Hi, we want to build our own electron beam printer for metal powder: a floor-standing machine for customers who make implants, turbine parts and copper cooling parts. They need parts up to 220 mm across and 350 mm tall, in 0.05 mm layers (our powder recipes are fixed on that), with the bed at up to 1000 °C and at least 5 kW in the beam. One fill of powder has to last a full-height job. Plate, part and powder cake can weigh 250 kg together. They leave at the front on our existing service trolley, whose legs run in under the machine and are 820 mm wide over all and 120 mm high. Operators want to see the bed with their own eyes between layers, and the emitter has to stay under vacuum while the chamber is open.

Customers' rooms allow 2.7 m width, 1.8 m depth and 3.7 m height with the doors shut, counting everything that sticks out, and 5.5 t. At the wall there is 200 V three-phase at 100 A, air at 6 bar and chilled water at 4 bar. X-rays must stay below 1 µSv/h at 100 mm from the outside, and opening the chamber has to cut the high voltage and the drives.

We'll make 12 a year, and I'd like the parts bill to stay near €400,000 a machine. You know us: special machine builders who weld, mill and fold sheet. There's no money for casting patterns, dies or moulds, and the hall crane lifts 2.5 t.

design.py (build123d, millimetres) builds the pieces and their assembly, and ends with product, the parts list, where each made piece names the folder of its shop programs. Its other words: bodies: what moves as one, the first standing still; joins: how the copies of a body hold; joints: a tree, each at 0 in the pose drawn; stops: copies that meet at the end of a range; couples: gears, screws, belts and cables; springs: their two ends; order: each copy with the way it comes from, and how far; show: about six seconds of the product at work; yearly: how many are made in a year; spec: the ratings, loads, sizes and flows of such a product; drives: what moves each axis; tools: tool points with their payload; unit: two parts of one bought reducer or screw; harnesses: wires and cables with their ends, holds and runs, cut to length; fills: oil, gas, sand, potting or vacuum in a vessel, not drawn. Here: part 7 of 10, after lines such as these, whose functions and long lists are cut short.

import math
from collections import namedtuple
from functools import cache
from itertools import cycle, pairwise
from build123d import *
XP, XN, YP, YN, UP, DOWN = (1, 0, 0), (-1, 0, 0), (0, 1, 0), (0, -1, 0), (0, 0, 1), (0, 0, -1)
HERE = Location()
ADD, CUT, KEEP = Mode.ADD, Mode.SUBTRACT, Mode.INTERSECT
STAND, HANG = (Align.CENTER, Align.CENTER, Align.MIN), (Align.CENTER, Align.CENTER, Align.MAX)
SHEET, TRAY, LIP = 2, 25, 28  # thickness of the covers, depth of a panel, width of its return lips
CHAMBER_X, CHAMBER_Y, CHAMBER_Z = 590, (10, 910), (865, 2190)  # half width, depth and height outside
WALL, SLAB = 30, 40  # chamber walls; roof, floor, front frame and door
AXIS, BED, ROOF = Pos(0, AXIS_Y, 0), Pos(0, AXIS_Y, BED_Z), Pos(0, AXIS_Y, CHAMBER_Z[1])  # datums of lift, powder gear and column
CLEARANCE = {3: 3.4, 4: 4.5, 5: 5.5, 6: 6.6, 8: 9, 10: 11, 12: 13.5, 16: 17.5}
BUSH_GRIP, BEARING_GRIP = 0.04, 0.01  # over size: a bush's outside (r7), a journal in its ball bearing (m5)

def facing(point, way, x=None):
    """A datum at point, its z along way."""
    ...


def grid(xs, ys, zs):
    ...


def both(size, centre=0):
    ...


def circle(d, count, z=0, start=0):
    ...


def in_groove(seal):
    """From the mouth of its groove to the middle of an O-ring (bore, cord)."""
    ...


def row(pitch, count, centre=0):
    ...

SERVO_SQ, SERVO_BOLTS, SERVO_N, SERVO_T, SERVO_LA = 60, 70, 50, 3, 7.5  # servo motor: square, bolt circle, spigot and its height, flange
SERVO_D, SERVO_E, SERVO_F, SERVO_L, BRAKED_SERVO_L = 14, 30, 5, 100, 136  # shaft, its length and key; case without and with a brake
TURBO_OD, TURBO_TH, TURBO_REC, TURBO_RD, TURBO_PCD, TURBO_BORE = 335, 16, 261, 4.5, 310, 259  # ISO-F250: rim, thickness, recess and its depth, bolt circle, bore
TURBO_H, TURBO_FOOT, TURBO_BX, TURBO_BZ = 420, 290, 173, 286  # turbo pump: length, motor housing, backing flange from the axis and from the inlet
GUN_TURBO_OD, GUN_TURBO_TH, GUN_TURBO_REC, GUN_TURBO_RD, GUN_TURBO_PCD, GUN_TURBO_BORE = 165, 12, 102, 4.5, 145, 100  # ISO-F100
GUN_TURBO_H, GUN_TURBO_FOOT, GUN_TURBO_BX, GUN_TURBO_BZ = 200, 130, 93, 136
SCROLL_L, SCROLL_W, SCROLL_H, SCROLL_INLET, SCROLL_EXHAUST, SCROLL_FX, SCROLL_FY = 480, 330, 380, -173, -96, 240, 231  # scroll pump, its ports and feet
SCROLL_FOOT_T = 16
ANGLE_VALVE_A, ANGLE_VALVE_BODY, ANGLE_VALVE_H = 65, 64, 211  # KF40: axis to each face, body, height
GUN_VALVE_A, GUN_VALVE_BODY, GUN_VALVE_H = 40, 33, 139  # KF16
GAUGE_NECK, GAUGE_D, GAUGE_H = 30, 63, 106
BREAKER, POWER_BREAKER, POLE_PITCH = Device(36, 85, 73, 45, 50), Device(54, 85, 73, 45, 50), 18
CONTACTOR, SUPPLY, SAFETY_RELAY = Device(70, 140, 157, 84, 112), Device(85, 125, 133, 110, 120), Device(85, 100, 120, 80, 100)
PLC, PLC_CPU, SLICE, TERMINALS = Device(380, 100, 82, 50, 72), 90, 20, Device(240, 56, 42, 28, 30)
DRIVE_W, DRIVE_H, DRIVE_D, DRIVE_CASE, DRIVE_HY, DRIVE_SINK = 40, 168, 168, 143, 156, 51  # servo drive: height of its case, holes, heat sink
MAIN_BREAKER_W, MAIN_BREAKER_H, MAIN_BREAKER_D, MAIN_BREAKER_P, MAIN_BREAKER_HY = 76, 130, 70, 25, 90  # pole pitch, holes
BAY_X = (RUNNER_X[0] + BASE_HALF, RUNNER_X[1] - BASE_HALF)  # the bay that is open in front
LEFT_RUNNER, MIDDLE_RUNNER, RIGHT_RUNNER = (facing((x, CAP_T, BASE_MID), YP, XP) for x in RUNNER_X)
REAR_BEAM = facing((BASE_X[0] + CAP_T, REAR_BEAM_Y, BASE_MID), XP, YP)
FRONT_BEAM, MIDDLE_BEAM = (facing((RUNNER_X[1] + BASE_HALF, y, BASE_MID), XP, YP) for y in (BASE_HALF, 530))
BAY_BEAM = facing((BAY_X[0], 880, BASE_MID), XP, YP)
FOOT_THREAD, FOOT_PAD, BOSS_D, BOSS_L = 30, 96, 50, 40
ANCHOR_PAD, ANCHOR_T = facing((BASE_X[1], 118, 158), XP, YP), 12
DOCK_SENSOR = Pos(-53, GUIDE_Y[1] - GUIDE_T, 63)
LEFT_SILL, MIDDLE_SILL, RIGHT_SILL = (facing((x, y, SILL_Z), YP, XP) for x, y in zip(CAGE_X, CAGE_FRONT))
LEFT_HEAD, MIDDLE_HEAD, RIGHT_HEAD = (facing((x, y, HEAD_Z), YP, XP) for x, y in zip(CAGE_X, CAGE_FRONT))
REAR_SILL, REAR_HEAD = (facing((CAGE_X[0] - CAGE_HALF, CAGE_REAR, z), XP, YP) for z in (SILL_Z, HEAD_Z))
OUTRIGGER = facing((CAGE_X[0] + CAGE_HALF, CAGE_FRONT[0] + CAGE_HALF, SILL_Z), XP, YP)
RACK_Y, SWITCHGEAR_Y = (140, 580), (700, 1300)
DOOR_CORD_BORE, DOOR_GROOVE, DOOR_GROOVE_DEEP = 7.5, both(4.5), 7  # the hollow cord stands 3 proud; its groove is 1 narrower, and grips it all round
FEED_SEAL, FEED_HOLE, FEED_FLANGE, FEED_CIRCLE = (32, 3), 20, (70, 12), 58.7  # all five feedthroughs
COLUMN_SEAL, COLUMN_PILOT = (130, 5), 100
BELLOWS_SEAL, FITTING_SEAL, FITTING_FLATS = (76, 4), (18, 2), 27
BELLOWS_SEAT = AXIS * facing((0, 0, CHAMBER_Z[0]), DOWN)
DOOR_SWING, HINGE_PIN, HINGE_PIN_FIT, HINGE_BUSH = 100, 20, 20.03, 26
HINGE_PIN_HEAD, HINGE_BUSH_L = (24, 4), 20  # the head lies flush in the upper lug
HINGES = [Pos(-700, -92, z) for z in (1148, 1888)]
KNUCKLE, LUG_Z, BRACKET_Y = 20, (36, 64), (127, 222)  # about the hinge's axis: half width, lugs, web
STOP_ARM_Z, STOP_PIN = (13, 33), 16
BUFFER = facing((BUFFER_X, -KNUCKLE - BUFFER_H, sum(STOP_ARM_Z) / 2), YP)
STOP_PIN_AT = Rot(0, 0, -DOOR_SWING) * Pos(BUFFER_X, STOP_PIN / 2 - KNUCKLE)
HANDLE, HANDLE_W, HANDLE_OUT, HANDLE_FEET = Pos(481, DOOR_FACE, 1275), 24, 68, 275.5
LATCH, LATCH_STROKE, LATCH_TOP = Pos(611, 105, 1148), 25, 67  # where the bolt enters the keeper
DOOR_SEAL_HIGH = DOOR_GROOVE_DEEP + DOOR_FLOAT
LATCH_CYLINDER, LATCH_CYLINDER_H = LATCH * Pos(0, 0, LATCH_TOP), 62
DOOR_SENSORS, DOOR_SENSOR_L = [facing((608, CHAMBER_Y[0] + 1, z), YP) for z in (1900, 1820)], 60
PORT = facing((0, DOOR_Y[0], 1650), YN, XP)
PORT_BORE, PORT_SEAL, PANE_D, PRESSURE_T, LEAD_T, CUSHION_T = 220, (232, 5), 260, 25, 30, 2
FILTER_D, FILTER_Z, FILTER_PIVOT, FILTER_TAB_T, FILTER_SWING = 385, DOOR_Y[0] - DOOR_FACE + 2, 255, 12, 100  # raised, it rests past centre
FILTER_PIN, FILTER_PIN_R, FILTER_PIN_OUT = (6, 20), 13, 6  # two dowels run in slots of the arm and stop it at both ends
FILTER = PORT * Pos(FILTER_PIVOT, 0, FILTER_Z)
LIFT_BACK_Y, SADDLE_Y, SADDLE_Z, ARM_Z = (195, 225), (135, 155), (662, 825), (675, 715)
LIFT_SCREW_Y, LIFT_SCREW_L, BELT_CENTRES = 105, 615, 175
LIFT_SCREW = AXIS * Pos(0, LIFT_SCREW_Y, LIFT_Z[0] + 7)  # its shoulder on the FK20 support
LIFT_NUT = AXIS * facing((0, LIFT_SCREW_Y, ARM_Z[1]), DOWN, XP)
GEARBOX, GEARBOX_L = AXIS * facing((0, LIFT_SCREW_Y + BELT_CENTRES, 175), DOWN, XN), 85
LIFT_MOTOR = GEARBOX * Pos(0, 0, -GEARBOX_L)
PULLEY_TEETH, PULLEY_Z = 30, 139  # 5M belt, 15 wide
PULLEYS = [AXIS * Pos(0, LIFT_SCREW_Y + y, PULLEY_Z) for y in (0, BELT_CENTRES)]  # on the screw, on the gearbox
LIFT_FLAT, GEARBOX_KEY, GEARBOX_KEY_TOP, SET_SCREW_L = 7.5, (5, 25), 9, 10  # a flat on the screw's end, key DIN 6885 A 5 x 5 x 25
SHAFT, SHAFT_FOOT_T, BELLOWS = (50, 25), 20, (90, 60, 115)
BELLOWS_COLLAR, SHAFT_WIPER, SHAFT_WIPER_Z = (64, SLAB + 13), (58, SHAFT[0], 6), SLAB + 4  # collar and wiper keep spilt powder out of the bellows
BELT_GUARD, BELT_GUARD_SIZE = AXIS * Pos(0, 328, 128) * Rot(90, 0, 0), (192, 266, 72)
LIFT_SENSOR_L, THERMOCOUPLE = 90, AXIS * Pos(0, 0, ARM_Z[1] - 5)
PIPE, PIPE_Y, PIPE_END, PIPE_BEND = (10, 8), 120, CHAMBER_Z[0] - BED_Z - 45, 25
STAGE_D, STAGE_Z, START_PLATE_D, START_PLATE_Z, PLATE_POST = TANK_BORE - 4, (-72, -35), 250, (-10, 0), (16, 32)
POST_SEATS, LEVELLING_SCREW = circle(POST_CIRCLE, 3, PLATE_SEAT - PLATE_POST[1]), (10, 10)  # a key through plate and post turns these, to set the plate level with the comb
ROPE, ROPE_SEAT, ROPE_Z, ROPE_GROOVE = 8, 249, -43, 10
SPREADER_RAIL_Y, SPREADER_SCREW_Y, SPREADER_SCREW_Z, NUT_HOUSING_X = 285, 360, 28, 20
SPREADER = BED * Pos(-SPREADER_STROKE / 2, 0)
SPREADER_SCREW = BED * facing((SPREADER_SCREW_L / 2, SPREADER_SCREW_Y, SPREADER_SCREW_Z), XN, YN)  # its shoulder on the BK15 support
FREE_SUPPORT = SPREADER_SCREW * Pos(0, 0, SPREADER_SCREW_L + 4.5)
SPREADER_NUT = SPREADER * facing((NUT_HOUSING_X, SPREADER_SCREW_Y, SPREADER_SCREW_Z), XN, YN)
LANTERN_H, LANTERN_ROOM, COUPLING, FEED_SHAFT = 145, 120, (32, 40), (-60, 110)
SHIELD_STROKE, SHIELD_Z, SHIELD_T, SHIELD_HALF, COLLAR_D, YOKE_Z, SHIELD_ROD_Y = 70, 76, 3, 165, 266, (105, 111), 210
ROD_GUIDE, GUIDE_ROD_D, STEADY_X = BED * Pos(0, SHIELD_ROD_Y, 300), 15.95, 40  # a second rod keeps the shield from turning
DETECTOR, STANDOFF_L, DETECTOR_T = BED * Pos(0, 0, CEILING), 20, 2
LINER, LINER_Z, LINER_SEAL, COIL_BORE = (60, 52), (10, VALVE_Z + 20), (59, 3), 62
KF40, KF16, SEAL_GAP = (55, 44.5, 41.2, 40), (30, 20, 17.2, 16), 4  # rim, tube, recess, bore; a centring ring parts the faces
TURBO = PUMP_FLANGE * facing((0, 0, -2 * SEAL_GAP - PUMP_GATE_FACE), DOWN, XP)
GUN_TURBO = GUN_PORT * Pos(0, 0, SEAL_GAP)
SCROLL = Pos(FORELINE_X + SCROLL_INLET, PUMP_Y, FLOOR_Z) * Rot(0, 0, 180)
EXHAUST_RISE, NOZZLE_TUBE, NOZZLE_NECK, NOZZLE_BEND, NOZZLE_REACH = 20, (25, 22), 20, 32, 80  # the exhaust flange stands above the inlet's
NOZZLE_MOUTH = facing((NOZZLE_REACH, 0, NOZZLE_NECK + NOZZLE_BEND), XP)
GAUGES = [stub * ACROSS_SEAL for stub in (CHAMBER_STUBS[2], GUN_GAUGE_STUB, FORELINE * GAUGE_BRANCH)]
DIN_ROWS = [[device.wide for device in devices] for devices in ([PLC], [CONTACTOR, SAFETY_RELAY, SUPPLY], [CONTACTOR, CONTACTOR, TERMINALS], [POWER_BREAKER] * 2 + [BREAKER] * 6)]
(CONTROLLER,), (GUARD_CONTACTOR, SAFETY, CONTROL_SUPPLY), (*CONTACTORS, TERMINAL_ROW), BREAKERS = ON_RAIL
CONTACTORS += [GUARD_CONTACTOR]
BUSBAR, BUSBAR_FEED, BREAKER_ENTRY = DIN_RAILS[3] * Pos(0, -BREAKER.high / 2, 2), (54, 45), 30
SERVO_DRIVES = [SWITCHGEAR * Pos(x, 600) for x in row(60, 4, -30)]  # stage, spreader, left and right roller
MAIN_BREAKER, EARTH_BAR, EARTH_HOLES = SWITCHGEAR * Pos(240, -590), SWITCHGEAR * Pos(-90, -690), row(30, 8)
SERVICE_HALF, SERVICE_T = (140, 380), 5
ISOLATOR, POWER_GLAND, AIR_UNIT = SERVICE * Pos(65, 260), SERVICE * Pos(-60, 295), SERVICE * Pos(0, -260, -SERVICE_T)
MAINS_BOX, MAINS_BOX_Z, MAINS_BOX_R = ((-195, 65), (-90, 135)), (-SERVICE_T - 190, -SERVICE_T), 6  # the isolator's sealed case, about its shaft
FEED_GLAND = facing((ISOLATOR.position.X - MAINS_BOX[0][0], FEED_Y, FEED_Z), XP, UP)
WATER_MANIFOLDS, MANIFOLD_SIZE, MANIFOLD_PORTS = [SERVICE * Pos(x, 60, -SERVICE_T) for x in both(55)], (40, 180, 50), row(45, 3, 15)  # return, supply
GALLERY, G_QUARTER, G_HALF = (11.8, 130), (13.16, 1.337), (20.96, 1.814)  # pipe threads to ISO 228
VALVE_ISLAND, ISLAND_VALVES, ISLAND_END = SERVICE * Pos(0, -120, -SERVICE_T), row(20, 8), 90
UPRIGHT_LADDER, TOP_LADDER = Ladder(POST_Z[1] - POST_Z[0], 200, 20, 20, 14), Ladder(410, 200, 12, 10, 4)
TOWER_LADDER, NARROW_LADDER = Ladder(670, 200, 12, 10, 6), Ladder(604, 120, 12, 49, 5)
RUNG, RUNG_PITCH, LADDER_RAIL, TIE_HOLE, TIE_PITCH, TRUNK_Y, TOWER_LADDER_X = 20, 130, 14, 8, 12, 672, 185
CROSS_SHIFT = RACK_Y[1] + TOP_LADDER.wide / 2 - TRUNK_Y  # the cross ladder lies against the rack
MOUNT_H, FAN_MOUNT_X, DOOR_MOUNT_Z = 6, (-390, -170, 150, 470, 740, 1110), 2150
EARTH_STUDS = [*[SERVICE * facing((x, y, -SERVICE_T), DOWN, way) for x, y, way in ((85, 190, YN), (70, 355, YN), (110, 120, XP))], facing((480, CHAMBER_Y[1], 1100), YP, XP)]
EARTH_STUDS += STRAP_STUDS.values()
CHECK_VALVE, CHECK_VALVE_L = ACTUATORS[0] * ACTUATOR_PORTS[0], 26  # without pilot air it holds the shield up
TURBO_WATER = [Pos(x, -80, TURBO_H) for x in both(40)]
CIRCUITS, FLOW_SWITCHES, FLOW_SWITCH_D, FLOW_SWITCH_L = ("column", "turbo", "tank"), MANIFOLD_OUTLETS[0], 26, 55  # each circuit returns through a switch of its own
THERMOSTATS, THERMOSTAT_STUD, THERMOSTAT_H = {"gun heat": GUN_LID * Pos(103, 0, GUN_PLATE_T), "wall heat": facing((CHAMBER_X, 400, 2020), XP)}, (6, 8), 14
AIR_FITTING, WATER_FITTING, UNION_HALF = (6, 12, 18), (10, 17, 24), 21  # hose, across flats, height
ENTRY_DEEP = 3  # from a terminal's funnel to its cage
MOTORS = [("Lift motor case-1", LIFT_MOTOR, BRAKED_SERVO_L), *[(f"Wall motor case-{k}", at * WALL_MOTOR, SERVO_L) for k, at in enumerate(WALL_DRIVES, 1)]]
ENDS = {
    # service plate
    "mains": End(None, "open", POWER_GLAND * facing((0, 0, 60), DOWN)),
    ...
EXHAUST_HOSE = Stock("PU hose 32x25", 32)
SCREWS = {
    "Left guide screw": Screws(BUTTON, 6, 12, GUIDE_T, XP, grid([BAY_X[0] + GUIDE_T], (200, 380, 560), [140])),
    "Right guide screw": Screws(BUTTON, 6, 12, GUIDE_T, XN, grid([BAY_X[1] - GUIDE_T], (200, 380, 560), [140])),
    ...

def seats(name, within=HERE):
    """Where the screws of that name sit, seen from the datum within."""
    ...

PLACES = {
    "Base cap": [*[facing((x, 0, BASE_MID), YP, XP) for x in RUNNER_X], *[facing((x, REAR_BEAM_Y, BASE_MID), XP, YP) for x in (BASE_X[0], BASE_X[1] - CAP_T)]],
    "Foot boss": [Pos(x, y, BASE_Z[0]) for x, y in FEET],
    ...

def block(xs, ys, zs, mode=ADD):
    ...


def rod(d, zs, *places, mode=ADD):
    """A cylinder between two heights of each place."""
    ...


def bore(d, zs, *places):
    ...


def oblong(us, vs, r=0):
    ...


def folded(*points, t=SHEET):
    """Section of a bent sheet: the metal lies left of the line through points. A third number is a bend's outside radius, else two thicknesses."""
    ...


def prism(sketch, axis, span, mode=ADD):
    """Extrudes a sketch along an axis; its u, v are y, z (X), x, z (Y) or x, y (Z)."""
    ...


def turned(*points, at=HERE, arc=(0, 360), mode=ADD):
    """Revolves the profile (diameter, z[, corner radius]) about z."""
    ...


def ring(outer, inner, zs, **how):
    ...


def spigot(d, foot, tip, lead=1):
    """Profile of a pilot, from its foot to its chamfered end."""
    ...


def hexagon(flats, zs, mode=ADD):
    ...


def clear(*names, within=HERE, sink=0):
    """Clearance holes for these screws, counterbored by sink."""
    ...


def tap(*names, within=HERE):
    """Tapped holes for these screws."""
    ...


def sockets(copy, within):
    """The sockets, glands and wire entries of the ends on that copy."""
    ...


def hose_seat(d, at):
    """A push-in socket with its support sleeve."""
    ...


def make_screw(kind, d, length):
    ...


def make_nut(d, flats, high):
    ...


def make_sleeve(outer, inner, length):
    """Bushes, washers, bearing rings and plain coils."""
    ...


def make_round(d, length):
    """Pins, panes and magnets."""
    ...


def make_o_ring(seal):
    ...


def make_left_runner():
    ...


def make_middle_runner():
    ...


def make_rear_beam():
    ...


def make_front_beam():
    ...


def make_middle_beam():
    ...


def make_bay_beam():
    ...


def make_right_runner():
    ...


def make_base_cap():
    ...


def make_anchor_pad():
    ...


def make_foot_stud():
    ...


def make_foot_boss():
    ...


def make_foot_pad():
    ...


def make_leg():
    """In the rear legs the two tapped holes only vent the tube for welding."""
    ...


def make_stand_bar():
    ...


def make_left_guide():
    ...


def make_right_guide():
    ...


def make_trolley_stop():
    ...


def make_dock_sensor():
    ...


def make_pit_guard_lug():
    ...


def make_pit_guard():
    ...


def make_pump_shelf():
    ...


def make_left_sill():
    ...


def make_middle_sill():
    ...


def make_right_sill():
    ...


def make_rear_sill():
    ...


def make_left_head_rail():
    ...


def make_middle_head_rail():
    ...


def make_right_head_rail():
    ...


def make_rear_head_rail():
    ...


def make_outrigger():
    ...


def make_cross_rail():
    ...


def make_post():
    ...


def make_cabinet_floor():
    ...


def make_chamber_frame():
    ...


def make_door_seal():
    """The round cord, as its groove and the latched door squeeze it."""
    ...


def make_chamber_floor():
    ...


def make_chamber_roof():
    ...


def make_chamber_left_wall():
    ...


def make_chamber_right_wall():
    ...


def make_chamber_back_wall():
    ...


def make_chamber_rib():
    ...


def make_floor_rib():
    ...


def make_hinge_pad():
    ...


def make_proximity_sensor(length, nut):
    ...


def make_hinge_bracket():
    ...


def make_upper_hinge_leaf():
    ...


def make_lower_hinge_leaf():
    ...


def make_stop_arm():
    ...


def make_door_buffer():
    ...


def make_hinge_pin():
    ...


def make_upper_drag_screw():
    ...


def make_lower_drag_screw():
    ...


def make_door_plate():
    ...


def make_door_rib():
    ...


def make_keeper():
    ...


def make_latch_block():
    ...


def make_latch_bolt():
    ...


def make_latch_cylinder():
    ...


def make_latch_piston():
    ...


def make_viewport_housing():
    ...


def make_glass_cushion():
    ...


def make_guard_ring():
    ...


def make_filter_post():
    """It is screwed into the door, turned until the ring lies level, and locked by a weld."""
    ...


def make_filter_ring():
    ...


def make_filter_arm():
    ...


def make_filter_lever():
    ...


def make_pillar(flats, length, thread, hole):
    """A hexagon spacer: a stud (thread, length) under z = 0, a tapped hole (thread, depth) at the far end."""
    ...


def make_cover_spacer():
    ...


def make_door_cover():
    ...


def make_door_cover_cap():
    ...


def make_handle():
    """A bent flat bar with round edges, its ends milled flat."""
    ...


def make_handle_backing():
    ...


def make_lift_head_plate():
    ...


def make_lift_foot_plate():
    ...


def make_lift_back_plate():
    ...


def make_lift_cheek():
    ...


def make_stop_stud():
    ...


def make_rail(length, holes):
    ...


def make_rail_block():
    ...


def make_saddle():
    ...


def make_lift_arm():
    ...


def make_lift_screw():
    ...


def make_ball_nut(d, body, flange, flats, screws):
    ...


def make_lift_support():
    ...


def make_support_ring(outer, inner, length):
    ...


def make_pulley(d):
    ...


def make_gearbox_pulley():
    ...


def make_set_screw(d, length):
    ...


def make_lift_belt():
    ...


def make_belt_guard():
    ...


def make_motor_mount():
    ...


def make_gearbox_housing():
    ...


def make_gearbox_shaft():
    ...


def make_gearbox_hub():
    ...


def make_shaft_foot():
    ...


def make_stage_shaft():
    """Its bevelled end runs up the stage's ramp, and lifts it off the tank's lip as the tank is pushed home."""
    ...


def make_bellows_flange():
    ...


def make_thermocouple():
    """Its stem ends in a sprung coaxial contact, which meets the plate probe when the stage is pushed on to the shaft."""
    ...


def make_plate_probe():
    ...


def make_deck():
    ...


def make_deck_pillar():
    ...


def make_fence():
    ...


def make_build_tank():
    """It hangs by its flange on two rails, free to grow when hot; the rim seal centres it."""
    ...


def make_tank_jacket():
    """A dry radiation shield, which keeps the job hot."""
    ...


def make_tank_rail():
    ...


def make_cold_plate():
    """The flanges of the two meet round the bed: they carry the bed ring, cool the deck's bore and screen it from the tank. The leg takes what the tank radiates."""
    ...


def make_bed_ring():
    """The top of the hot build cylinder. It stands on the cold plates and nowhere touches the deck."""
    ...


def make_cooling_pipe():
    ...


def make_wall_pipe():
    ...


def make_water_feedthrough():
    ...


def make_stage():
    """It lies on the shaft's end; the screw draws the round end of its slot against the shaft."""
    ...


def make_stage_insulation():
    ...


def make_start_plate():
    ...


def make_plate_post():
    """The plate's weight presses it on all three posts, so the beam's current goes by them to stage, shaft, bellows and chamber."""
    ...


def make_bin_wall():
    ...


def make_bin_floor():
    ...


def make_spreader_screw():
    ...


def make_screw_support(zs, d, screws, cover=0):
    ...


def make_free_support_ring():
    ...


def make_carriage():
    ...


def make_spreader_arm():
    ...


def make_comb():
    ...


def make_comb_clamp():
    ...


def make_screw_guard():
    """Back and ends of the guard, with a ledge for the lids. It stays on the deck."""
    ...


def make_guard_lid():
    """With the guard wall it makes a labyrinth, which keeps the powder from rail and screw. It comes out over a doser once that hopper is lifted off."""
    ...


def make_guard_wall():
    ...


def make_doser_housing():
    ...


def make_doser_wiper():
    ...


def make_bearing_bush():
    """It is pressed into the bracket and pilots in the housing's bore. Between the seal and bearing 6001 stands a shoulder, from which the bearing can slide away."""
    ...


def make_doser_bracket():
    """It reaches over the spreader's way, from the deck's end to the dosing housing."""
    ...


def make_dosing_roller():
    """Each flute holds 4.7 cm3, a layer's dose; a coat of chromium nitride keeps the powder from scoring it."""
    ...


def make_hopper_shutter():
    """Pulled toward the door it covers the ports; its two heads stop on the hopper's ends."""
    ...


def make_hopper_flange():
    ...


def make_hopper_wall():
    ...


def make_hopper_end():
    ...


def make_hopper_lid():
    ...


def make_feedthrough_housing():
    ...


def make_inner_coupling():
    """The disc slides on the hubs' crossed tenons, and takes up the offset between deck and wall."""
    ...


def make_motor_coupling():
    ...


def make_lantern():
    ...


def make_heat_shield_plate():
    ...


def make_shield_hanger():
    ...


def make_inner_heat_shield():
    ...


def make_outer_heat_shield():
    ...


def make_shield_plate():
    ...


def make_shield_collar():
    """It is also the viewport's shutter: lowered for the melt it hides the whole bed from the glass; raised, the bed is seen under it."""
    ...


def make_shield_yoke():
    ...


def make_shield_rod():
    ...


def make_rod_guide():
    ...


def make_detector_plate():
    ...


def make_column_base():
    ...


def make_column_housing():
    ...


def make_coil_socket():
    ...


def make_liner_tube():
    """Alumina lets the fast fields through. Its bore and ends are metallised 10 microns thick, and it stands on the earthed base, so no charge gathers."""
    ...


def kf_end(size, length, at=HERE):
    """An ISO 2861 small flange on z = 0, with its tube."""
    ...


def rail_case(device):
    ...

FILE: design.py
def mains_box(grown):
    (left, right), (low, high) = MAINS_BOX
    return oblong((left - grown, right + grown), (low - grown, high + grown), MAINS_BOX_R + grown)


def make_isolator():
    """The switch in its watertight case, which is bedded in sealant on the service plate. Both cables enter by glands."""
    within = ISOLATOR.inverse()
    with BuildPart() as isolator:
        prism(mains_box(0), "Z", MAINS_BOX_Z)
        prism(mains_box(-SHEET), "Z", (MAINS_BOX_Z[0], MAINS_BOX_Z[1] - SHEET), CUT)
        bore(50, (-SERVICE_T - SHEET, 0), within * POWER_GLAND, within * FEED_GLAND)
        with Locations(*[within * at * Pos(0, 25) for at in EARTH_STUDS[:2]]):  # the plate's earth studs stand through its floor
            Box(24, 74, SHEET, align=STAND, mode=CUT)
        prism(oblong(both(45), both(50), 5), "Z", (-90, -SERVICE_T))
        tap("Isolator screw", within=ISOLATOR)
        sockets("Isolator-1", ISOLATOR)
    return isolator.part


def make_isolator_lid():
    rim, (xs, ys) = MAINS_BOX_Z[0], [(a + 12, b - 12) for a, b in MAINS_BOX]
    with BuildPart() as lid:
        prism(mains_box(SHEET), "Z", (rim - SHEET, rim + 10))
        prism(mains_box(0), "Z", (rim, rim + 10), CUT)
        rod(10, (-SHEET - 3, -SHEET), *grid(xs, ys, [rim]))
    return lid.part


def make_isolator_handle():
    with BuildPart() as handle:
        prism(oblong(both(44), both(44), 6), "Z", (0, 6))
        rod(8, (-SERVICE_T, 0))
        rod(62, (6, 14))
        prism(oblong(both(8), both(34), 6), "Z", (14, 34))
        clear("Isolator screw", within=ISOLATOR, sink=3)
    return handle.part


def make_gland():
    with BuildPart() as gland:
        turned((0, -15), (50, -15), (50, 28), (40, 34), (0, 34))
        hexagon(57, (0, 7))
        hexagon(57, (12, 26))
        bore(32, (-15, 34))
    return gland.part


def make_water_manifold():
    wide, long, deep = MANIFOLD_SIZE
    gallery, branches = facing((0, long / 2, -26), YN), grid([0], MANIFOLD_PORTS, [0])
    with BuildPart() as manifold:
        block(both(wide / 2), both(long / 2), (-deep, 0))
        bore(GALLERY[0], (0, GALLERY[1]), gallery)
        bore(G_QUARTER[0], (0, 14), gallery)
        bore(G_HALF[0], (-17, 0))  # port to the chiller
        bore(G_QUARTER[0], (-deep, 14 - deep), *branches)
        bore(8, (-deep, -26), *branches)
        bore(11, (-26, 0))
        tap("Water manifold screw", within=WATER_MANIFOLDS[0])
    return manifold.part


def make_manifold_plug():
    with BuildPart() as plug:
        turned((0, -10), (G_QUARTER[0], -10), (G_QUARTER[0], 0), (18, 0), (18, 4), (0, 4))
        hexagon(6, (-2, 4), CUT)
    return plug.part


def make_flow_switch():
    thread, d, top = G_QUARTER[0], FLOW_SWITCH_D, FLOW_SWITCH_L
    with BuildPart() as switch:
        turned((0, -10), (thread, -10), (thread, 0), (d, 0), (d, top, 2), (0, top))
        hexagon(d + 1, (0, 10))
        bore(8, (-10, top))
        bore(thread, (top - 14, top))
        sockets("Flow switch-1", FLOW_SWITCHES[0])
    return switch.part


def make_thermostat():
    with BuildPart() as thermostat:
        rod(THERMOSTAT_STUD[0], (-THERMOSTAT_STUD[1], 0))
        hexagon(17, (0, 6))
        rod(16, (6, THERMOSTAT_H))
        sockets("Thermostat-1", THERMOSTATS["gun heat"])
    return thermostat.part


def make_push_in_fitting(thread, reach, size):
    hose, flats, high = size
    with BuildPart() as fitting:
        turned((0, -reach), (thread, -reach), (thread, 0), (flats - 1, 0), (flats - 1, high - 4), (hose + 2, high - 4),
               (hose + 2, high - 2), (flats - 1, high - 2), (flats - 1, high), (0, high))
        hexagon(flats, (0, high / 3))
        hose_seat(hose, Pos(0, 0, high))
        bore(0.6 * thread, (-reach, high - 16))
    return fitting.part


def make_pipe_union():
    with BuildPart() as union:
        rod(16, (-16, UNION_HALF))
        hexagon(19, (-16, -4))  # nut of the cutting ring
        hexagon(17, (-2, 6))
        bore(PIPE[0], (-16, 0))
        hose_seat(WATER_FITTING[0], Pos(0, 0, UNION_HALF))
        bore(PIPE[1], (0, UNION_HALF - 16))
    return union.part


def make_earth_stud():
    with BuildPart() as post:
        turned((0, 0), (16, 0), (16, 3), (8, 3), (8, 16), (0, 16))
        hexagon(13, (6, 12.5))
    return post.part


def make_air_unit():
    with BuildPart() as unit:
        block(both(42), both(22), (-50, 0))
        turned((0, -90), (36, -90, 10), (36, 22), (30, 22), (30, 62, 3), (0, 62), at=facing((0, 0, -28), YP))  # bowl and knob
        bore(G_QUARTER[0], (-13, 0))
        tap("Air unit screw", within=AIR_UNIT)
        sockets("Air unit-1", AIR_UNIT)
    return unit.part


def make_valve_island():
    with BuildPart() as island:
        block(both(ISLAND_END + 10), both(40), (-25, 0))
        with Locations(*grid(ISLAND_VALVES, [0], [-25])):
            Box(18, 76, 32, align=HANG)
        block(both(9, ISLAND_END), (-24, 38), (-57, -25))  # dump valve of the shield's supply and pilot air
        tap("Valve island screw", within=VALVE_ISLAND)
        sockets("Valve island-1", VALVE_ISLAND)
    return island.part

def make_check_valve():
    with BuildPart() as valve:
        rod(5, (-4, 0))
        rod(10, (0, 3))
        prism(oblong(both(8), both(8), 2), "Z", (3, CHECK_VALVE_L))
        rod(12, (-20, 0), CHECK_VALVE.inverse() * ENDS["pilot"].at)
        bore(5, (CHECK_VALVE_L - 5, CHECK_VALVE_L))
        bore(2, (-4, CHECK_VALVE_L))
        sockets("Check valve-1", CHECK_VALVE)
    return valve.part


# ======== Cable ways ========
def make_ladder(size):
    half = size.wide / 2
    rungs = [size.first + RUNG_PITCH * k for k in range(size.rungs)]
    with BuildPart() as ladder:
        prism(folded((half, -size.flange), (half, 0), (-half, 0), (-half, -size.flange)), "X", (0, size.length))
        for a, b in zip([-RUNG_PITCH, *rungs], [*rungs, size.length + RUNG_PITCH]):
            prism(oblong((a + RUNG / 2, b - RUNG / 2), both(half - LADDER_RAIL), 5), "Z", (-SHEET, 0), CUT)
        bore(TIE_HOLE, (-SHEET, 0), *grid(rungs, row(TIE_PITCH, (size.wide - LADDER_RAIL) // TIE_PITCH // 2 * 2), [0]))
    return ladder.part


def make_upright_ladder():
    return make_ladder(UPRIGHT_LADDER)


def make_top_ladder():
    blank, edge = make_ladder(TOP_LADDER), SWITCHGEAR_Y[0] - TRUNK_Y - CROSS_SHIFT
    with BuildPart() as ladder:
        add(blank)
        block((TOP_LADDER.length, TOP_LADDER.length + 30), (edge - RUNG, edge), (-SHEET, 0))  # in the cabinet this tab is welded to the switchgear's angle
    return ladder.part


def make_tower_ladder():
    return make_ladder(TOWER_LADDER)


def make_narrow_ladder():
    return make_ladder(NARROW_LADDER)


def make_tie_mount():
    with BuildPart() as bridge:
        prism(folded((-12, 0), (-4, 0), (-4, MOUNT_H - 1), (4, MOUNT_H - 1), (4, 0), (12, 0), t=1), "Y", both(5))
    return bridge.part


# ======== Bought switchgear ========
def make_main_breaker():
    with BuildPart() as case:
        prism(oblong(both(MAIN_BREAKER_W / 2), both(MAIN_BREAKER_H / 2), 2), "Z", (0, MAIN_BREAKER_D))
        block(both(20), both(25), (MAIN_BREAKER_D, MAIN_BREAKER_D + 4))
        block(both(6), (0, 13), (MAIN_BREAKER_D, MAIN_BREAKER_D + 22))  # toggle
        clear("Main breaker screw", within=MAIN_BREAKER)
        sockets("Main breaker-1", MAIN_BREAKER)
    return case.part


def make_breaker(device):
    poles = row(POLE_PITCH, device.wide // POLE_PITCH)
    with BuildPart() as case:
        rail_case(device)
        block(both(device.wide / 2 - 2), (2, 10), (device.deep, device.deep + 8))  # toggle
        for y, deep in zip(both(device.high / 2), (8, ENTRY_DEEP)):
            bore(10, (-deep, 0), *[facing((x, y, BREAKER_ENTRY), (0, y, 0)) for x in poles])
        bore(7, (device.shoulder - 5, device.shoulder), *grid(poles, both(33), [0]))  # wells of the screws
    return case.part


def make_comb_busbar():
    wide, (feed_x, feed_high) = sum(DIN_ROWS[3]), BUSBAR_FEED
    with BuildPart() as busbar:
        block(both(wide / 2), (-16, 0), both(14, BREAKER_ENTRY))
        block(both(40, feed_x), (-feed_high, 0), both(14, BREAKER_ENTRY))
        rod(10, (0, 8), *[facing((x, 0, BREAKER_ENTRY), YP) for x in row(POLE_PITCH, wide // POLE_PITCH)])
        sockets("Comb busbar-1", BUSBAR)
    return busbar.part


def make_contactor():
    with BuildPart() as case:
        rail_case(CONTACTOR)
        block(both(12), both(6), (CONTACTOR.deep - 3, CONTACTOR.deep), CUT)  # window on the armature
        bore(10, (CONTACTOR.shoulder - 8, CONTACTOR.shoulder), *grid(row(22, 3), both(57), [0]))  # wells of the screws
        sockets("Contactor-1", CONTACTORS[0])
    return case.part


def make_control_supply():
    with BuildPart() as case:
        rail_case(SUPPLY)
        with Locations(*grid(row(9, 8), both(SUPPLY.high / 2), [85])):
            Box(4, 4, 50, mode=CUT)  # vents
        sockets("Control supply-1", CONTROL_SUPPLY)
    return case.part


def make_safety_relay():
    with BuildPart() as case:
        rail_case(SAFETY_RELAY)
        sockets("Safety relay-1", SAFETY)
    return case.part


def make_controller():
    with BuildPart() as case:
        rail_case(PLC)
        with Locations(*[(x - PLC.wide / 2, 0, PLC.deep) for x in range(PLC_CPU, PLC.wide, SLICE)]):
            Box(1, PLC.high, 4, mode=CUT)  # seams between the slices
        sockets("Controller-1", CONTROLLER)
    return case.part


def make_servo_drive():
    with BuildPart() as housing:
        Box(DRIVE_W, DRIVE_H, 3, align=STAND)
        Box(DRIVE_W, DRIVE_CASE, DRIVE_SINK, align=STAND)
        with Locations(*grid(row(5, 7), [0], [5])):
            Box(3, DRIVE_H, DRIVE_SINK - 9, align=STAND, mode=CUT)  # air ways between the fins
        clear("Servo drive screw", within=SERVO_DRIVES[0])
        block(both(DRIVE_W / 2), both(DRIVE_CASE / 2), (DRIVE_SINK, DRIVE_D))
        fillet(housing.edges().filter_by(Axis.Y).group_by(Axis.Z)[-1], 4)
        block(both(14), (45, 62), (DRIVE_D, DRIVE_D + 2))  # display and keys
        sockets("Servo drive-1", SERVO_DRIVES[0])
    return housing.part


# ======== Bought motors, pumps and valves ========
def make_servo_case(copy, at, length):
    with BuildPart() as case:
        Box(SERVO_SQ, SERVO_SQ, length, align=HANG)
        chamfer(case.edges().filter_by(Axis.Z), 3.5)
        rod(SERVO_N, (0, SERVO_T))
        for corner in range(45, 360, 90):  # room for the screws
            prism(Rot(0, 0, corner) * oblong((SERVO_BOLTS / 2 - 5.5, SERVO_SQ), both(5.5), 5), "Z", (-length, -SERVO_LA), CUT)
        bore(CLEARANCE[5], (-SERVO_LA, 0), *circle(SERVO_BOLTS, 4, start=45))
        bore(SERVO_D + 0.2, (20 - length, SERVO_T))
        sockets(copy, at)
    return case.part


def make_servo_shaft(length):
    with BuildPart() as shaft:
        turned((0, 25 - length), *spigot(SERVO_D, 25 - length, SERVO_E, 0.5), (0, SERVO_E))
        block(both(SERVO_F / 2), (0, SERVO_D / 2 + 2), (8, SERVO_E - 4))  # key
        bore(5, (SERVO_E - 10, SERVO_E))
    return shaft.part


def turbo_inlet(rim, thick, recess, inside, high, bolts, at):
    turned((inside, TURBO_RD), (recess, TURBO_RD), (recess, 0), (rim, 0), (rim, thick), (inside + 8, thick), (inside + 8, high / 2), (inside, high / 2))
    clear(bolts, within=at)


def turbo_foot(d, high, flange, reach, level):
    """The motor housing with its backing port."""
    port = facing((reach, 0, level), XN)
    rod(d, (high / 2, high))
    kf_end(flange, 40, port)
    bore(flange[3], (0, 48), port)


def make_turbo_pump():
    with BuildPart() as case:
        turbo_inlet(TURBO_OD, TURBO_TH, TURBO_REC, TURBO_BORE, TURBO_H, "Turbo bolt", TURBO)
        turbo_foot(TURBO_FOOT, TURBO_H, KF40, TURBO_BX, TURBO_BZ)
        turbo_rotor(TURBO_BORE, TURBO_H)
        with BuildSketch(Plane.XY.offset(TURBO_RD + 1)):
            with PolarLocations(0, 2, angular_range=180):
                with GridLocations(24, 1, 10, 1):
                    Rectangle(1, TURBO_OD)
            Circle(TURBO_BORE / 2 + 1, mode=KEEP)
        extrude(amount=1)
        bore(G_QUARTER[0], (-24, 0), *TURBO_WATER)
        bore(8, both(40), facing((0, TURBO_WATER[0].position.Y, TURBO_H - 18), XP))  # cooling passage
        sockets("Turbo pump-1", TURBO)
    return case.part


def make_gun_turbo_pump():
    with BuildPart() as case:
        turbo_inlet(GUN_TURBO_OD, GUN_TURBO_TH, GUN_TURBO_REC, GUN_TURBO_BORE, GUN_TURBO_H, "Gun turbo bolt", GUN_TURBO)
        turbo_foot(GUN_TURBO_FOOT, GUN_TURBO_H, KF16, GUN_TURBO_BX, GUN_TURBO_BZ)
        turbo_rotor(GUN_TURBO_BORE, GUN_TURBO_H)
        sockets("Gun turbo pump-1", GUN_TURBO)
    return case.part


def turbo_rotor(inside, high):
    rod(0.4 * inside, (12, high / 2))
    for k in range(3):  # the first rows of blades
        with Locations(*[Rot(0, 0, a + 10 * k) * Pos(0.33 * inside, 0, 18 + 0.12 * high * k) * Rot(40, 0, 0) for a in range(0, 360, 30)]):
            Box(0.31 * inside, 0.11 * inside, 1.5)


def make_scroll_pump():
    top = SCROLL_H - 30
    d = top - 22
    axis = facing((-SCROLL_L / 2, 0, 16 + d / 2), XP)
    with BuildPart() as pump:
        turned((0, 0), (d - 24, 0), (d, 12), (d, 0.55 * SCROLL_L), (0, 0.55 * SCROLL_L), at=axis)
        for outer in (104, 164, 224):
            ring(outer, outer - 26, (0, 4), at=axis, mode=CUT)  # fan grille
        block((SCROLL_INLET - 28, SCROLL_EXHAUST + 28), both(30), (top - 30, top))
        Box(SCROLL_FX + 30, SCROLL_W / 3, 30, align=STAND)
        Box(SCROLL_FX + 30, SCROLL_W, SCROLL_FOOT_T, align=STAND)
        clear("Scroll pump screw", within=SCROLL)
        prism(oblong(both(0.3 * SCROLL_W), (30, 265), 14), "X", (0.05 * SCROLL_L, SCROLL_L / 2))
        sockets("Scroll pump-1", SCROLL)
        for x, rise in ((SCROLL_INLET, 0), (SCROLL_EXHAUST, EXHAUST_RISE)):
            kf_end(KF40, 30 + rise, facing((x, 0, SCROLL_H + rise), DOWN))
    return pump.part


def make_exhaust_nozzle():
    outer, inner = NOZZLE_TUBE
    with BuildPart() as nozzle:
        kf_end(KF40, 10)
        turned((KF40[3], 10), (KF40[1], 10), (outer, NOZZLE_NECK), (inner, NOZZLE_NECK))
        with BuildSketch(Plane.XY.offset(NOZZLE_NECK)):
            Circle(outer / 2)
            Circle(inner / 2, mode=CUT)
        revolve(axis=Axis((NOZZLE_BEND, 0, NOZZLE_NECK), YP), revolution_arc=90)
        ring(outer, inner, (NOZZLE_BEND - NOZZLE_REACH, 0), at=NOZZLE_MOUTH)
        turned((outer, -32), (35, -32), (35, 0), (EXHAUST_HOSE.d, 0), (EXHAUST_HOSE.d, -30), (outer, -30), at=NOZZLE_MOUTH)  # ferrule, crimped on the hose
    return nozzle.part


def angle_body(flange, reach, d, zs):
    (low, top), side = zs, facing((reach, 0, reach), XN)
    kf_end(flange, low + 1)
    kf_end(flange, reach, side)
    rod(d, zs)
    bore(d - 5, (low + 3, top - 3))
    bore(flange[3], (0, low + 4))  # seat
    bore(flange[3], (0, reach), side)


def angle_actuator(d, bonnet, top):
    block(both(d / 2), both(d / 2), (bonnet, bonnet + 8))
    rod(d - 2, (bonnet, top - 6))
    rod(14, (bonnet, top))
    bore(5, (top - 6, top))  # M5 air port


def make_angle_valve():
    with BuildPart() as valve:
        angle_body(KF40, ANGLE_VALVE_A, ANGLE_VALVE_BODY, (ANGLE_VALVE_A - 25, ANGLE_VALVE_A + 30))
        angle_actuator(ANGLE_VALVE_BODY, ANGLE_VALVE_A + 30, ANGLE_VALVE_H)
    return valve.part


def make_gun_foreline_valve():
    zs = both(16, GUN_VALVE_A)
    with BuildPart() as valve:
        angle_body(KF16, GUN_VALVE_A, GUN_VALVE_BODY - 1, zs)
        angle_actuator(GUN_VALVE_BODY, zs[1], GUN_VALVE_H)
    return valve.part


def make_gauge_head():
    with BuildPart() as gauge:
        kf_end(KF40, GAUGE_NECK)
        rod(KF40[1], (GAUGE_NECK - 2, GAUGE_NECK))
        turned((0, GAUGE_NECK), (GAUGE_D, GAUGE_NECK), (GAUGE_D, GAUGE_H, 3), (0, GAUGE_H))
        sockets("Gauge head-1", GAUGES[0])
    return gauge.part


def make_vent_filter():
    with BuildPart() as body:
        kf_end(KF40, 20)
        turned((KF40[3], 20), (50, 20), (50, 80, 8), (0, 80), (0, 76), (KF40[3], 76, 4))  # sintered cup
    return body.part


def placed(piece, places):
    return [at * piece for at in places]


def sets_of(size):
    return [name for name, s in SCREWS.items() if s[:3] == size]


def fastened(*size):
    return placed(make_screw(*size), [at for name in sets_of(size) for at in seats(name)])


if __name__ == "__main__":
    assembly = Compound(children=[
        LEFT_RUNNER * make_left_runner(),  # Left runner-1
        MIDDLE_RUNNER * make_middle_runner(),  # Middle runner-1
        REAR_BEAM * make_rear_beam(),  # Rear beam-1
        FRONT_BEAM * make_front_beam(),  # Front beam-1
        MIDDLE_BEAM * make_middle_beam(),  # Middle beam-1
        BAY_BEAM * make_bay_beam(),  # Bay beam-1
        RIGHT_RUNNER * make_right_runner(),  # Right runner-1
        *placed(make_base_cap(), PLACES["Base cap"]),  # Base cap
        ANCHOR_PAD * make_anchor_pad(),  # Anchor pad-1
        *placed(make_foot_boss(), PLACES["Foot boss"]),  # Foot boss
        *placed(make_nut(FOOT_THREAD, 46, 15), PLACES["Foot nut"]),  # Foot nut
        *placed(make_foot_stud(), PLACES["Foot stud"]),  # Foot stud
        *placed(make_foot_pad(), PLACES["Foot pad"]),  # Foot pad
        *placed(make_leg(), PLACES["Leg"]),  # Leg
        *placed(make_stand_bar(), PLACES["Stand bar"]),  # Stand bar
        Pos(BAY_X[0], 0) * make_left_guide(),  # Left guide-1
        Pos(BAY_X[1], 0) * make_right_guide(),  # Right guide-1
        HERE * make_trolley_stop(),  # Trolley stop-1
        DOCK_SENSOR * make_dock_sensor(),  # Dock sensor-1
        *placed(make_pit_guard_lug(), PLACES["Pit guard lug"]),  # Pit guard lug
        HERE * make_pit_guard(),  # Pit guard-1
        HERE * make_pump_shelf(),  # Pump shelf-1
        LEFT_SILL * make_left_sill(),  # Left sill-1
        MIDDLE_SILL * make_middle_sill(),  # Middle sill-1
        RIGHT_SILL * make_right_sill(),  # Right sill-1
        REAR_SILL * make_rear_sill(),  # Rear sill-1
        LEFT_HEAD * make_left_head_rail(),  # Left head rail-1
        MIDDLE_HEAD * make_middle_head_rail(),  # Middle head rail-1
        RIGHT_HEAD * make_right_head_rail(),  # Right head rail-1
        REAR_HEAD * make_rear_head_rail(),  # Rear head rail-1
        OUTRIGGER * make_outrigger(),  # Outrigger-1
        *placed(make_cross_rail(), PLACES["Cross rail"]),  # Cross rail
        *placed(make_post(), PLACES["Post"]),  # Post
        HERE * make_cabinet_floor(),  # Cabinet floor-1
        HERE * make_chamber_frame(),  # Chamber frame-1
        facing((0, CHAMBER_Y[0] + DOOR_GROOVE_DEEP - DOOR_SEAL_HIGH / 2, 0), YN, XP) * make_door_seal(),  # Door seal-1
        HERE * make_chamber_floor(),  # Chamber floor-1
        HERE * make_chamber_roof(),  # Chamber roof-1
        HERE * make_chamber_left_wall(),  # Chamber left wall-1
        HERE * make_chamber_right_wall(),  # Chamber right wall-1
        HERE * make_chamber_back_wall(),  # Chamber back wall-1
        *placed(make_chamber_rib(), PLACES["Chamber rib"]),  # Chamber rib
        HERE * make_wall_pipe(),  # Wall pipe-1
        *placed(make_floor_rib(), PLACES["Floor rib"]),  # Floor rib
        *placed(make_hinge_pad(), PLACES["Hinge pad"]),  # Hinge pad
        *placed(make_proximity_sensor(DOOR_SENSOR_L, SLAB - 1), PLACES["Door sensor"]),  # Door sensor
        *placed(make_proximity_sensor(LIFT_SENSOR_L, 69), PLACES["Lift sensor"]),  # Lift sensor
        *placed(make_hinge_bracket(), PLACES["Hinge bracket"]),  # Hinge bracket
        HINGES[1] * make_upper_hinge_leaf(),  # Upper hinge leaf-1
        HINGES[0] * make_lower_hinge_leaf(),  # Lower hinge leaf-1
        *placed(make_hinge_pin(), PLACES["Hinge pin"]),  # Hinge pin
        *placed(make_sleeve(HINGE_BUSH + BUSH_GRIP, HINGE_PIN + 0.08, HINGE_BUSH_L), PLACES["Hinge bush"]),  # Hinge bush
        *placed(make_sleeve(36, HINGE_PIN + 0.3, 2), PLACES["Hinge washer"]),  # Hinge washer
        HINGES[0] * STOP_PIN_AT * Pos(0, 0, LUG_Z[1] - 50) * make_round(STOP_PIN, 50),  # Door stop pin-1
        HINGES[0] * make_stop_arm(),  # Stop arm-1
        HINGES[0] * BUFFER * make_door_buffer(),  # Door buffer-1
        HINGES[1] * facing((-HINGE_PIN / 2, 0, 0), XN) * make_upper_drag_screw(),  # Upper drag screw-1
        HINGES[0] * facing((-HINGE_PIN / 2, 0, 0), XN) * make_lower_drag_screw(),  # Lower drag screw-1
        HERE * make_door_plate(),  # Door plate-1
        *placed(make_door_rib(), PLACES["Door rib"]),  # Door rib
        LATCH * make_keeper(),  # Keeper-1
        LATCH * make_latch_block(),  # Latch block-1
        LATCH * make_latch_bolt(),  # Latch bolt-1
        LATCH_CYLINDER * make_latch_cylinder(),  # Latch cylinder-1
        LATCH_CYLINDER * make_latch_piston(),  # Latch piston-1
        PORT * in_groove(PORT_SEAL) * make_o_ring(PORT_SEAL),  # Viewport seal-1
        PORT * make_round(PANE_D, PRESSURE_T),  # Pressure glass-1
        PORT * Pos(0, 0, PRESSURE_T + CUSHION_T) * make_round(PANE_D, LEAD_T),  # Lead glass-1
        *placed(make_glass_cushion(), PLACES["Glass cushion"]),  # Glass cushion
        PORT * make_viewport_housing(),  # Viewport housing-1
        PORT * Pos(0, 0, -SLAB - 3) * make_round(240, 3),  # Guard glass-1
        PORT * Pos(0, 0, -SLAB) * make_guard_ring(),  # Guard ring-1
        FILTER * make_filter_post(),  # Filter post-1
        *placed(make_round(*FILTER_PIN), PLACES["Dowel pin"]),  # Dowel pin
        PORT * Pos(0, 0, FILTER_Z + 1) * make_round(261, 3),  # Filter glass-1
        PORT * Pos(0, 0, FILTER_Z) * make_filter_ring(),  # Filter ring-1
        FILTER * make_filter_arm(),  # Filter arm-1
        FILTER * Pos(0, 0, FILTER_TAB_T) * make_filter_lever(),  # Filter lever-1
        *placed(make_cover_spacer(), PLACES["Cover spacer"]),  # Cover spacer
        HERE * make_door_cover(),  # Door cover-1
        *placed(make_door_cover_cap(), PLACES["Door cover cap"]),  # Door cover cap
        HANDLE * make_handle(),  # Handle-1
        HANDLE * make_handle_backing(),  # Handle backing-1
        AXIS * make_lift_head_plate(),  # Lift head plate-1
        AXIS * make_lift_foot_plate(),  # Lift foot plate-1
        AXIS * make_lift_back_plate(),  # Lift back plate-1
        *placed(make_lift_cheek(), PLACES["Lift cheek"]),  # Lift cheek
        *placed(make_stop_stud(), PLACES["Stop stud"]),  # Stop stud
        *placed(make_rail(608, 10), PLACES["Lift rail"]),  # Lift rail
        *placed(make_rail_block(), PLACES["Lift block"]),  # Lift block
        AXIS * make_saddle(),  # Saddle-1
        AXIS * make_lift_arm(),  # Lift arm-1
        LIFT_SCREW * make_lift_screw(),  # Lift screw-1
        LIFT_NUT * make_ball_nut(25, 40, 62, 48, "Lift nut screw"),  # Lift nut-1
        LIFT_SCREW * make_lift_support(),  # Lift support-1
        LIFT_SCREW * make_support_ring(31, 20, 56),  # Lift support ring-1
        LIFT_SCREW * Pos(0, 0, -67) * make_nut(20, 30, 11),  # Lift lock nut-1
        LIFT_SCREW * Pos(0, 0, LIFT_SCREW_L) * make_sleeve(42, 27.1, 12),  # Lift bearing outer-1
        LIFT_SCREW * Pos(0, 0, LIFT_SCREW_L) * make_sleeve(27, 20, 12),  # Lift bearing inner-1
        PULLEYS[0] * make_pulley(17),  # Screw pulley-1
        PULLEYS[1] * make_gearbox_pulley(),  # Gearbox pulley-1
        *placed(make_set_screw(5, SET_SCREW_L), PLACES["Set screw"]),  # Set screw
        AXIS * Pos(0, LIFT_SCREW_Y + BELT_CENTRES / 2, PULLEY_Z + 2.5) * make_lift_belt(),  # Lift belt-1
        BELT_GUARD * make_belt_guard(),  # Belt guard-1
        GEARBOX * make_motor_mount(),  # Motor mount-1
        GEARBOX * make_gearbox_housing(),  # Gearbox housing-1
        GEARBOX * make_gearbox_shaft(),  # Gearbox shaft-1
        LIFT_MOTOR * make_gearbox_hub(),  # Gearbox hub-1
        LIFT_MOTOR * make_servo_case(*MOTORS[0]),  # Lift motor case-1
        LIFT_MOTOR * make_servo_shaft(BRAKED_SERVO_L),  # Lift motor shaft-1
        AXIS * Pos(0, 0, ARM_Z[1]) * make_shaft_foot(),  # Shaft foot-1
        AXIS * make_stage_shaft(),  # Stage shaft-1
        AXIS * Pos(0, 0, ARM_Z[1] + SHAFT_FOOT_T) * make_sleeve(*BELLOWS),  # Bellows-1
        BELLOWS_SEAT * in_groove(BELLOWS_SEAL) * make_o_ring(BELLOWS_SEAL),  # Bellows seal-1
        AXIS * Pos(0, 0, CHAMBER_Z[0]) * make_bellows_flange(),  # Bellows flange-1
        AXIS * Pos(0, 0, CHAMBER_Z[0] + SHAFT_WIPER_Z) * make_sleeve(*SHAFT_WIPER),  # Shaft wiper-1
        THERMOCOUPLE * make_thermocouple(),  # Thermocouple-1
        *placed(make_deck_pillar(), PLACES["Deck pillar"]),  # Deck pillar
        BED * make_deck(),  # Deck-1
        *placed(make_fence(), PLACES["Fence"]),  # Fence
        BED * make_build_tank(),  # Build tank-1
        BED * make_tank_jacket(),  # Tank jacket-1
        *placed(make_tank_rail(), PLACES["Tank rail"]),  # Tank rail
        *placed(make_cold_plate(), PLACES["Cold plate"]),  # Cold plate
        BED * make_bed_ring(),  # Bed ring-1
        BED * make_cooling_pipe(),  # Cooling pipe-1
        *placed(make_water_feedthrough(), PLACES["Water feedthrough"]),  # Water feedthrough
        *placed(make_o_ring(FITTING_SEAL), PLACES["Fitting seal"]),  # Fitting seal
        BED * make_stage(),  # Stage-1
        BED * Pos(0, 0, ROPE_Z - ROPE_GROOVE / 2) * make_sleeve(ROPE_SEAT + 2 * ROPE, ROPE_SEAT, ROPE_GROOVE),  # Rim seal-1
        *placed(make_set_screw(*LEVELLING_SCREW), PLACES["Levelling screw"]),  # Levelling screw
        *placed(make_plate_post(), PLACES["Plate post"]),  # Plate post
        BED * make_start_plate(),  # Start plate-1
        BED * make_plate_probe(),  # Plate probe-1
        BED * Pos(0, 0, STAGE_Z[1]) * make_stage_insulation(),  # Stage insulation-1
        *placed(make_bin_wall(), PLACES["Bin wall"]),  # Bin wall
        *placed(make_bin_floor(), PLACES["Bin floor"]),  # Bin floor
        BED * Pos(0, SPREADER_RAIL_Y) * make_rail(1000, 17),  # Spreader rail-1
        *placed(make_rail_block(), PLACES["Spreader block"]),  # Spreader block
        SPREADER_NUT * make_ball_nut(20, 36, 58, 44, "Spreader nut screw"),  # Spreader nut-1
        SPREADER_SCREW * make_spreader_screw(),  # Spreader screw-1
        SPREADER_SCREW * make_screw_support((-29, -2), 24.1, "Fixed support screw", cover=6),  # Fixed support-1
        SPREADER_SCREW * make_support_ring(24, 15, 37),  # Fixed support ring-1
        FREE_SUPPORT * make_screw_support(both(10), 32.06, "Free support screw"),  # Free support-1
        FREE_SUPPORT * make_free_support_ring(),  # Free support ring-1
        SPREADER_SCREW * Pos(0, 0, -45) * make_nut(15, 22, 8),  # Spreader lock nut-1
        SPREADER * make_carriage(),  # Carriage-1
        SPREADER * make_spreader_arm(),  # Spreader arm-1
        *placed(make_comb(), PLACES["Comb"]),  # Comb
        *placed(make_comb_clamp(), PLACES["Comb clamp"]),  # Comb clamp
        BED * make_screw_guard(),  # Screw guard-1
        *placed(make_guard_lid(), PLACES["Guard lid"]),  # Guard lid
        BED * make_guard_wall(),  # Guard wall-1

        *placed(make_doser_housing(), PLACES["Doser housing"]),  # Doser housing
        *placed(make_doser_bracket(), PLACES["Doser bracket"]),  # Doser bracket
        *placed(make_dosing_roller(), PLACES["Dosing roller"]),  # Dosing roller
        *placed(make_doser_wiper(), PLACES["Doser wiper"]),  # Doser wiper
        *placed(make_bearing_bush(), PLACES["Bearing bush"]),  # Bearing bush
        *placed(make_sleeve(28, 17.2, 8), PLACES["Roller bearing outer"]),  # Roller bearing outer
        *placed(make_sleeve(17.1, 12, 8), PLACES["Roller bearing inner"]),  # Roller bearing inner
        *placed(make_sleeve(28, 16.05, 6), PLACES["Roller seal"]),  # Roller seal
        *placed(make_hopper_flange(), PLACES["Hopper flange"]),  # Hopper flange
        *placed(make_hopper_shutter(), PLACES["Hopper shutter"]),  # Hopper shutter
        *placed(make_hopper_wall(), PLACES["Hopper wall"]),  # Hopper wall
        *placed(make_hopper_end(), PLACES["Hopper end"]),  # Hopper end
        *placed(make_hopper_lid(), PLACES["Hopper lid"]),  # Hopper lid
        *placed(make_o_ring(FEED_SEAL), PLACES["Feedthrough seal"]),  # Feedthrough seal
        *placed(make_feedthrough_housing(), PLACES["Feedthrough housing"]),  # Feedthrough housing
        *placed(make_round(12, FEED_SHAFT[1] - FEED_SHAFT[0]), PLACES["Feedthrough shaft"]),  # Feedthrough shaft
        *placed(make_inner_coupling(), PLACES["Inner coupling"]),  # Inner coupling
        *placed(make_motor_coupling(), PLACES["Motor coupling"]),  # Motor coupling
        *placed(make_servo_case(*MOTORS[1]), PLACES["Wall motor case"]),  # Wall motor case
        *placed(make_servo_shaft(SERVO_L), PLACES["Wall motor shaft"]),  # Wall motor shaft
        *placed(make_lantern(), PLACES["Lantern"]),  # Lantern
        *placed(make_shield_hanger(), PLACES["Shield hanger"]),  # Shield hanger
        BED * make_heat_shield_plate(),  # Heat shield plate-1
        BED * make_inner_heat_shield(),  # Inner heat shield-1
        BED * make_outer_heat_shield(),  # Outer heat shield-1
        BED * Pos(0, 0, SHIELD_Z) * make_shield_plate(),  # Shield plate-1
        BED * Pos(0, 0, SHIELD_Z + SHIELD_T) * make_shield_collar(),  # Shield collar-1
        BED * make_shield_yoke(),  # Shield yoke-1
        *placed(make_shield_rod(), PLACES["Shield rod"]),  # Shield rod
        *placed(make_sleeve(22 + BUSH_GRIP, 16.05, 25), PLACES["Rod guide bush"]),  # Rod guide bush
        ROD_GUIDE * make_rod_guide(),  # Rod guide-1
        *placed(make_pillar(10, STANDOFF_L, (4, 6), (4, 10)), PLACES["Detector standoff"]),  # Detector standoff
        *placed(make_detector_plate(), PLACES["Detector plate"]),  # Detector plate
        ROOF * in_groove(COLUMN_SEAL) * make_o_ring(COLUMN_SEAL),  # Column seal-1
        ROOF * make_column_base(),  # Column base-1
        ROOF * Pos(0, 0, LINER_Z[0]) * make_liner_tube(),  # Liner tube-1
        *placed(make_o_ring(LINER_SEAL), PLACES["Liner seal"]),  # Liner seal
        *placed(make_column_housing(), PLACES["Column housing"]),  # Column housing
        *placed(make_coil_socket(), PLACES["Coil socket"]),  # Coil socket
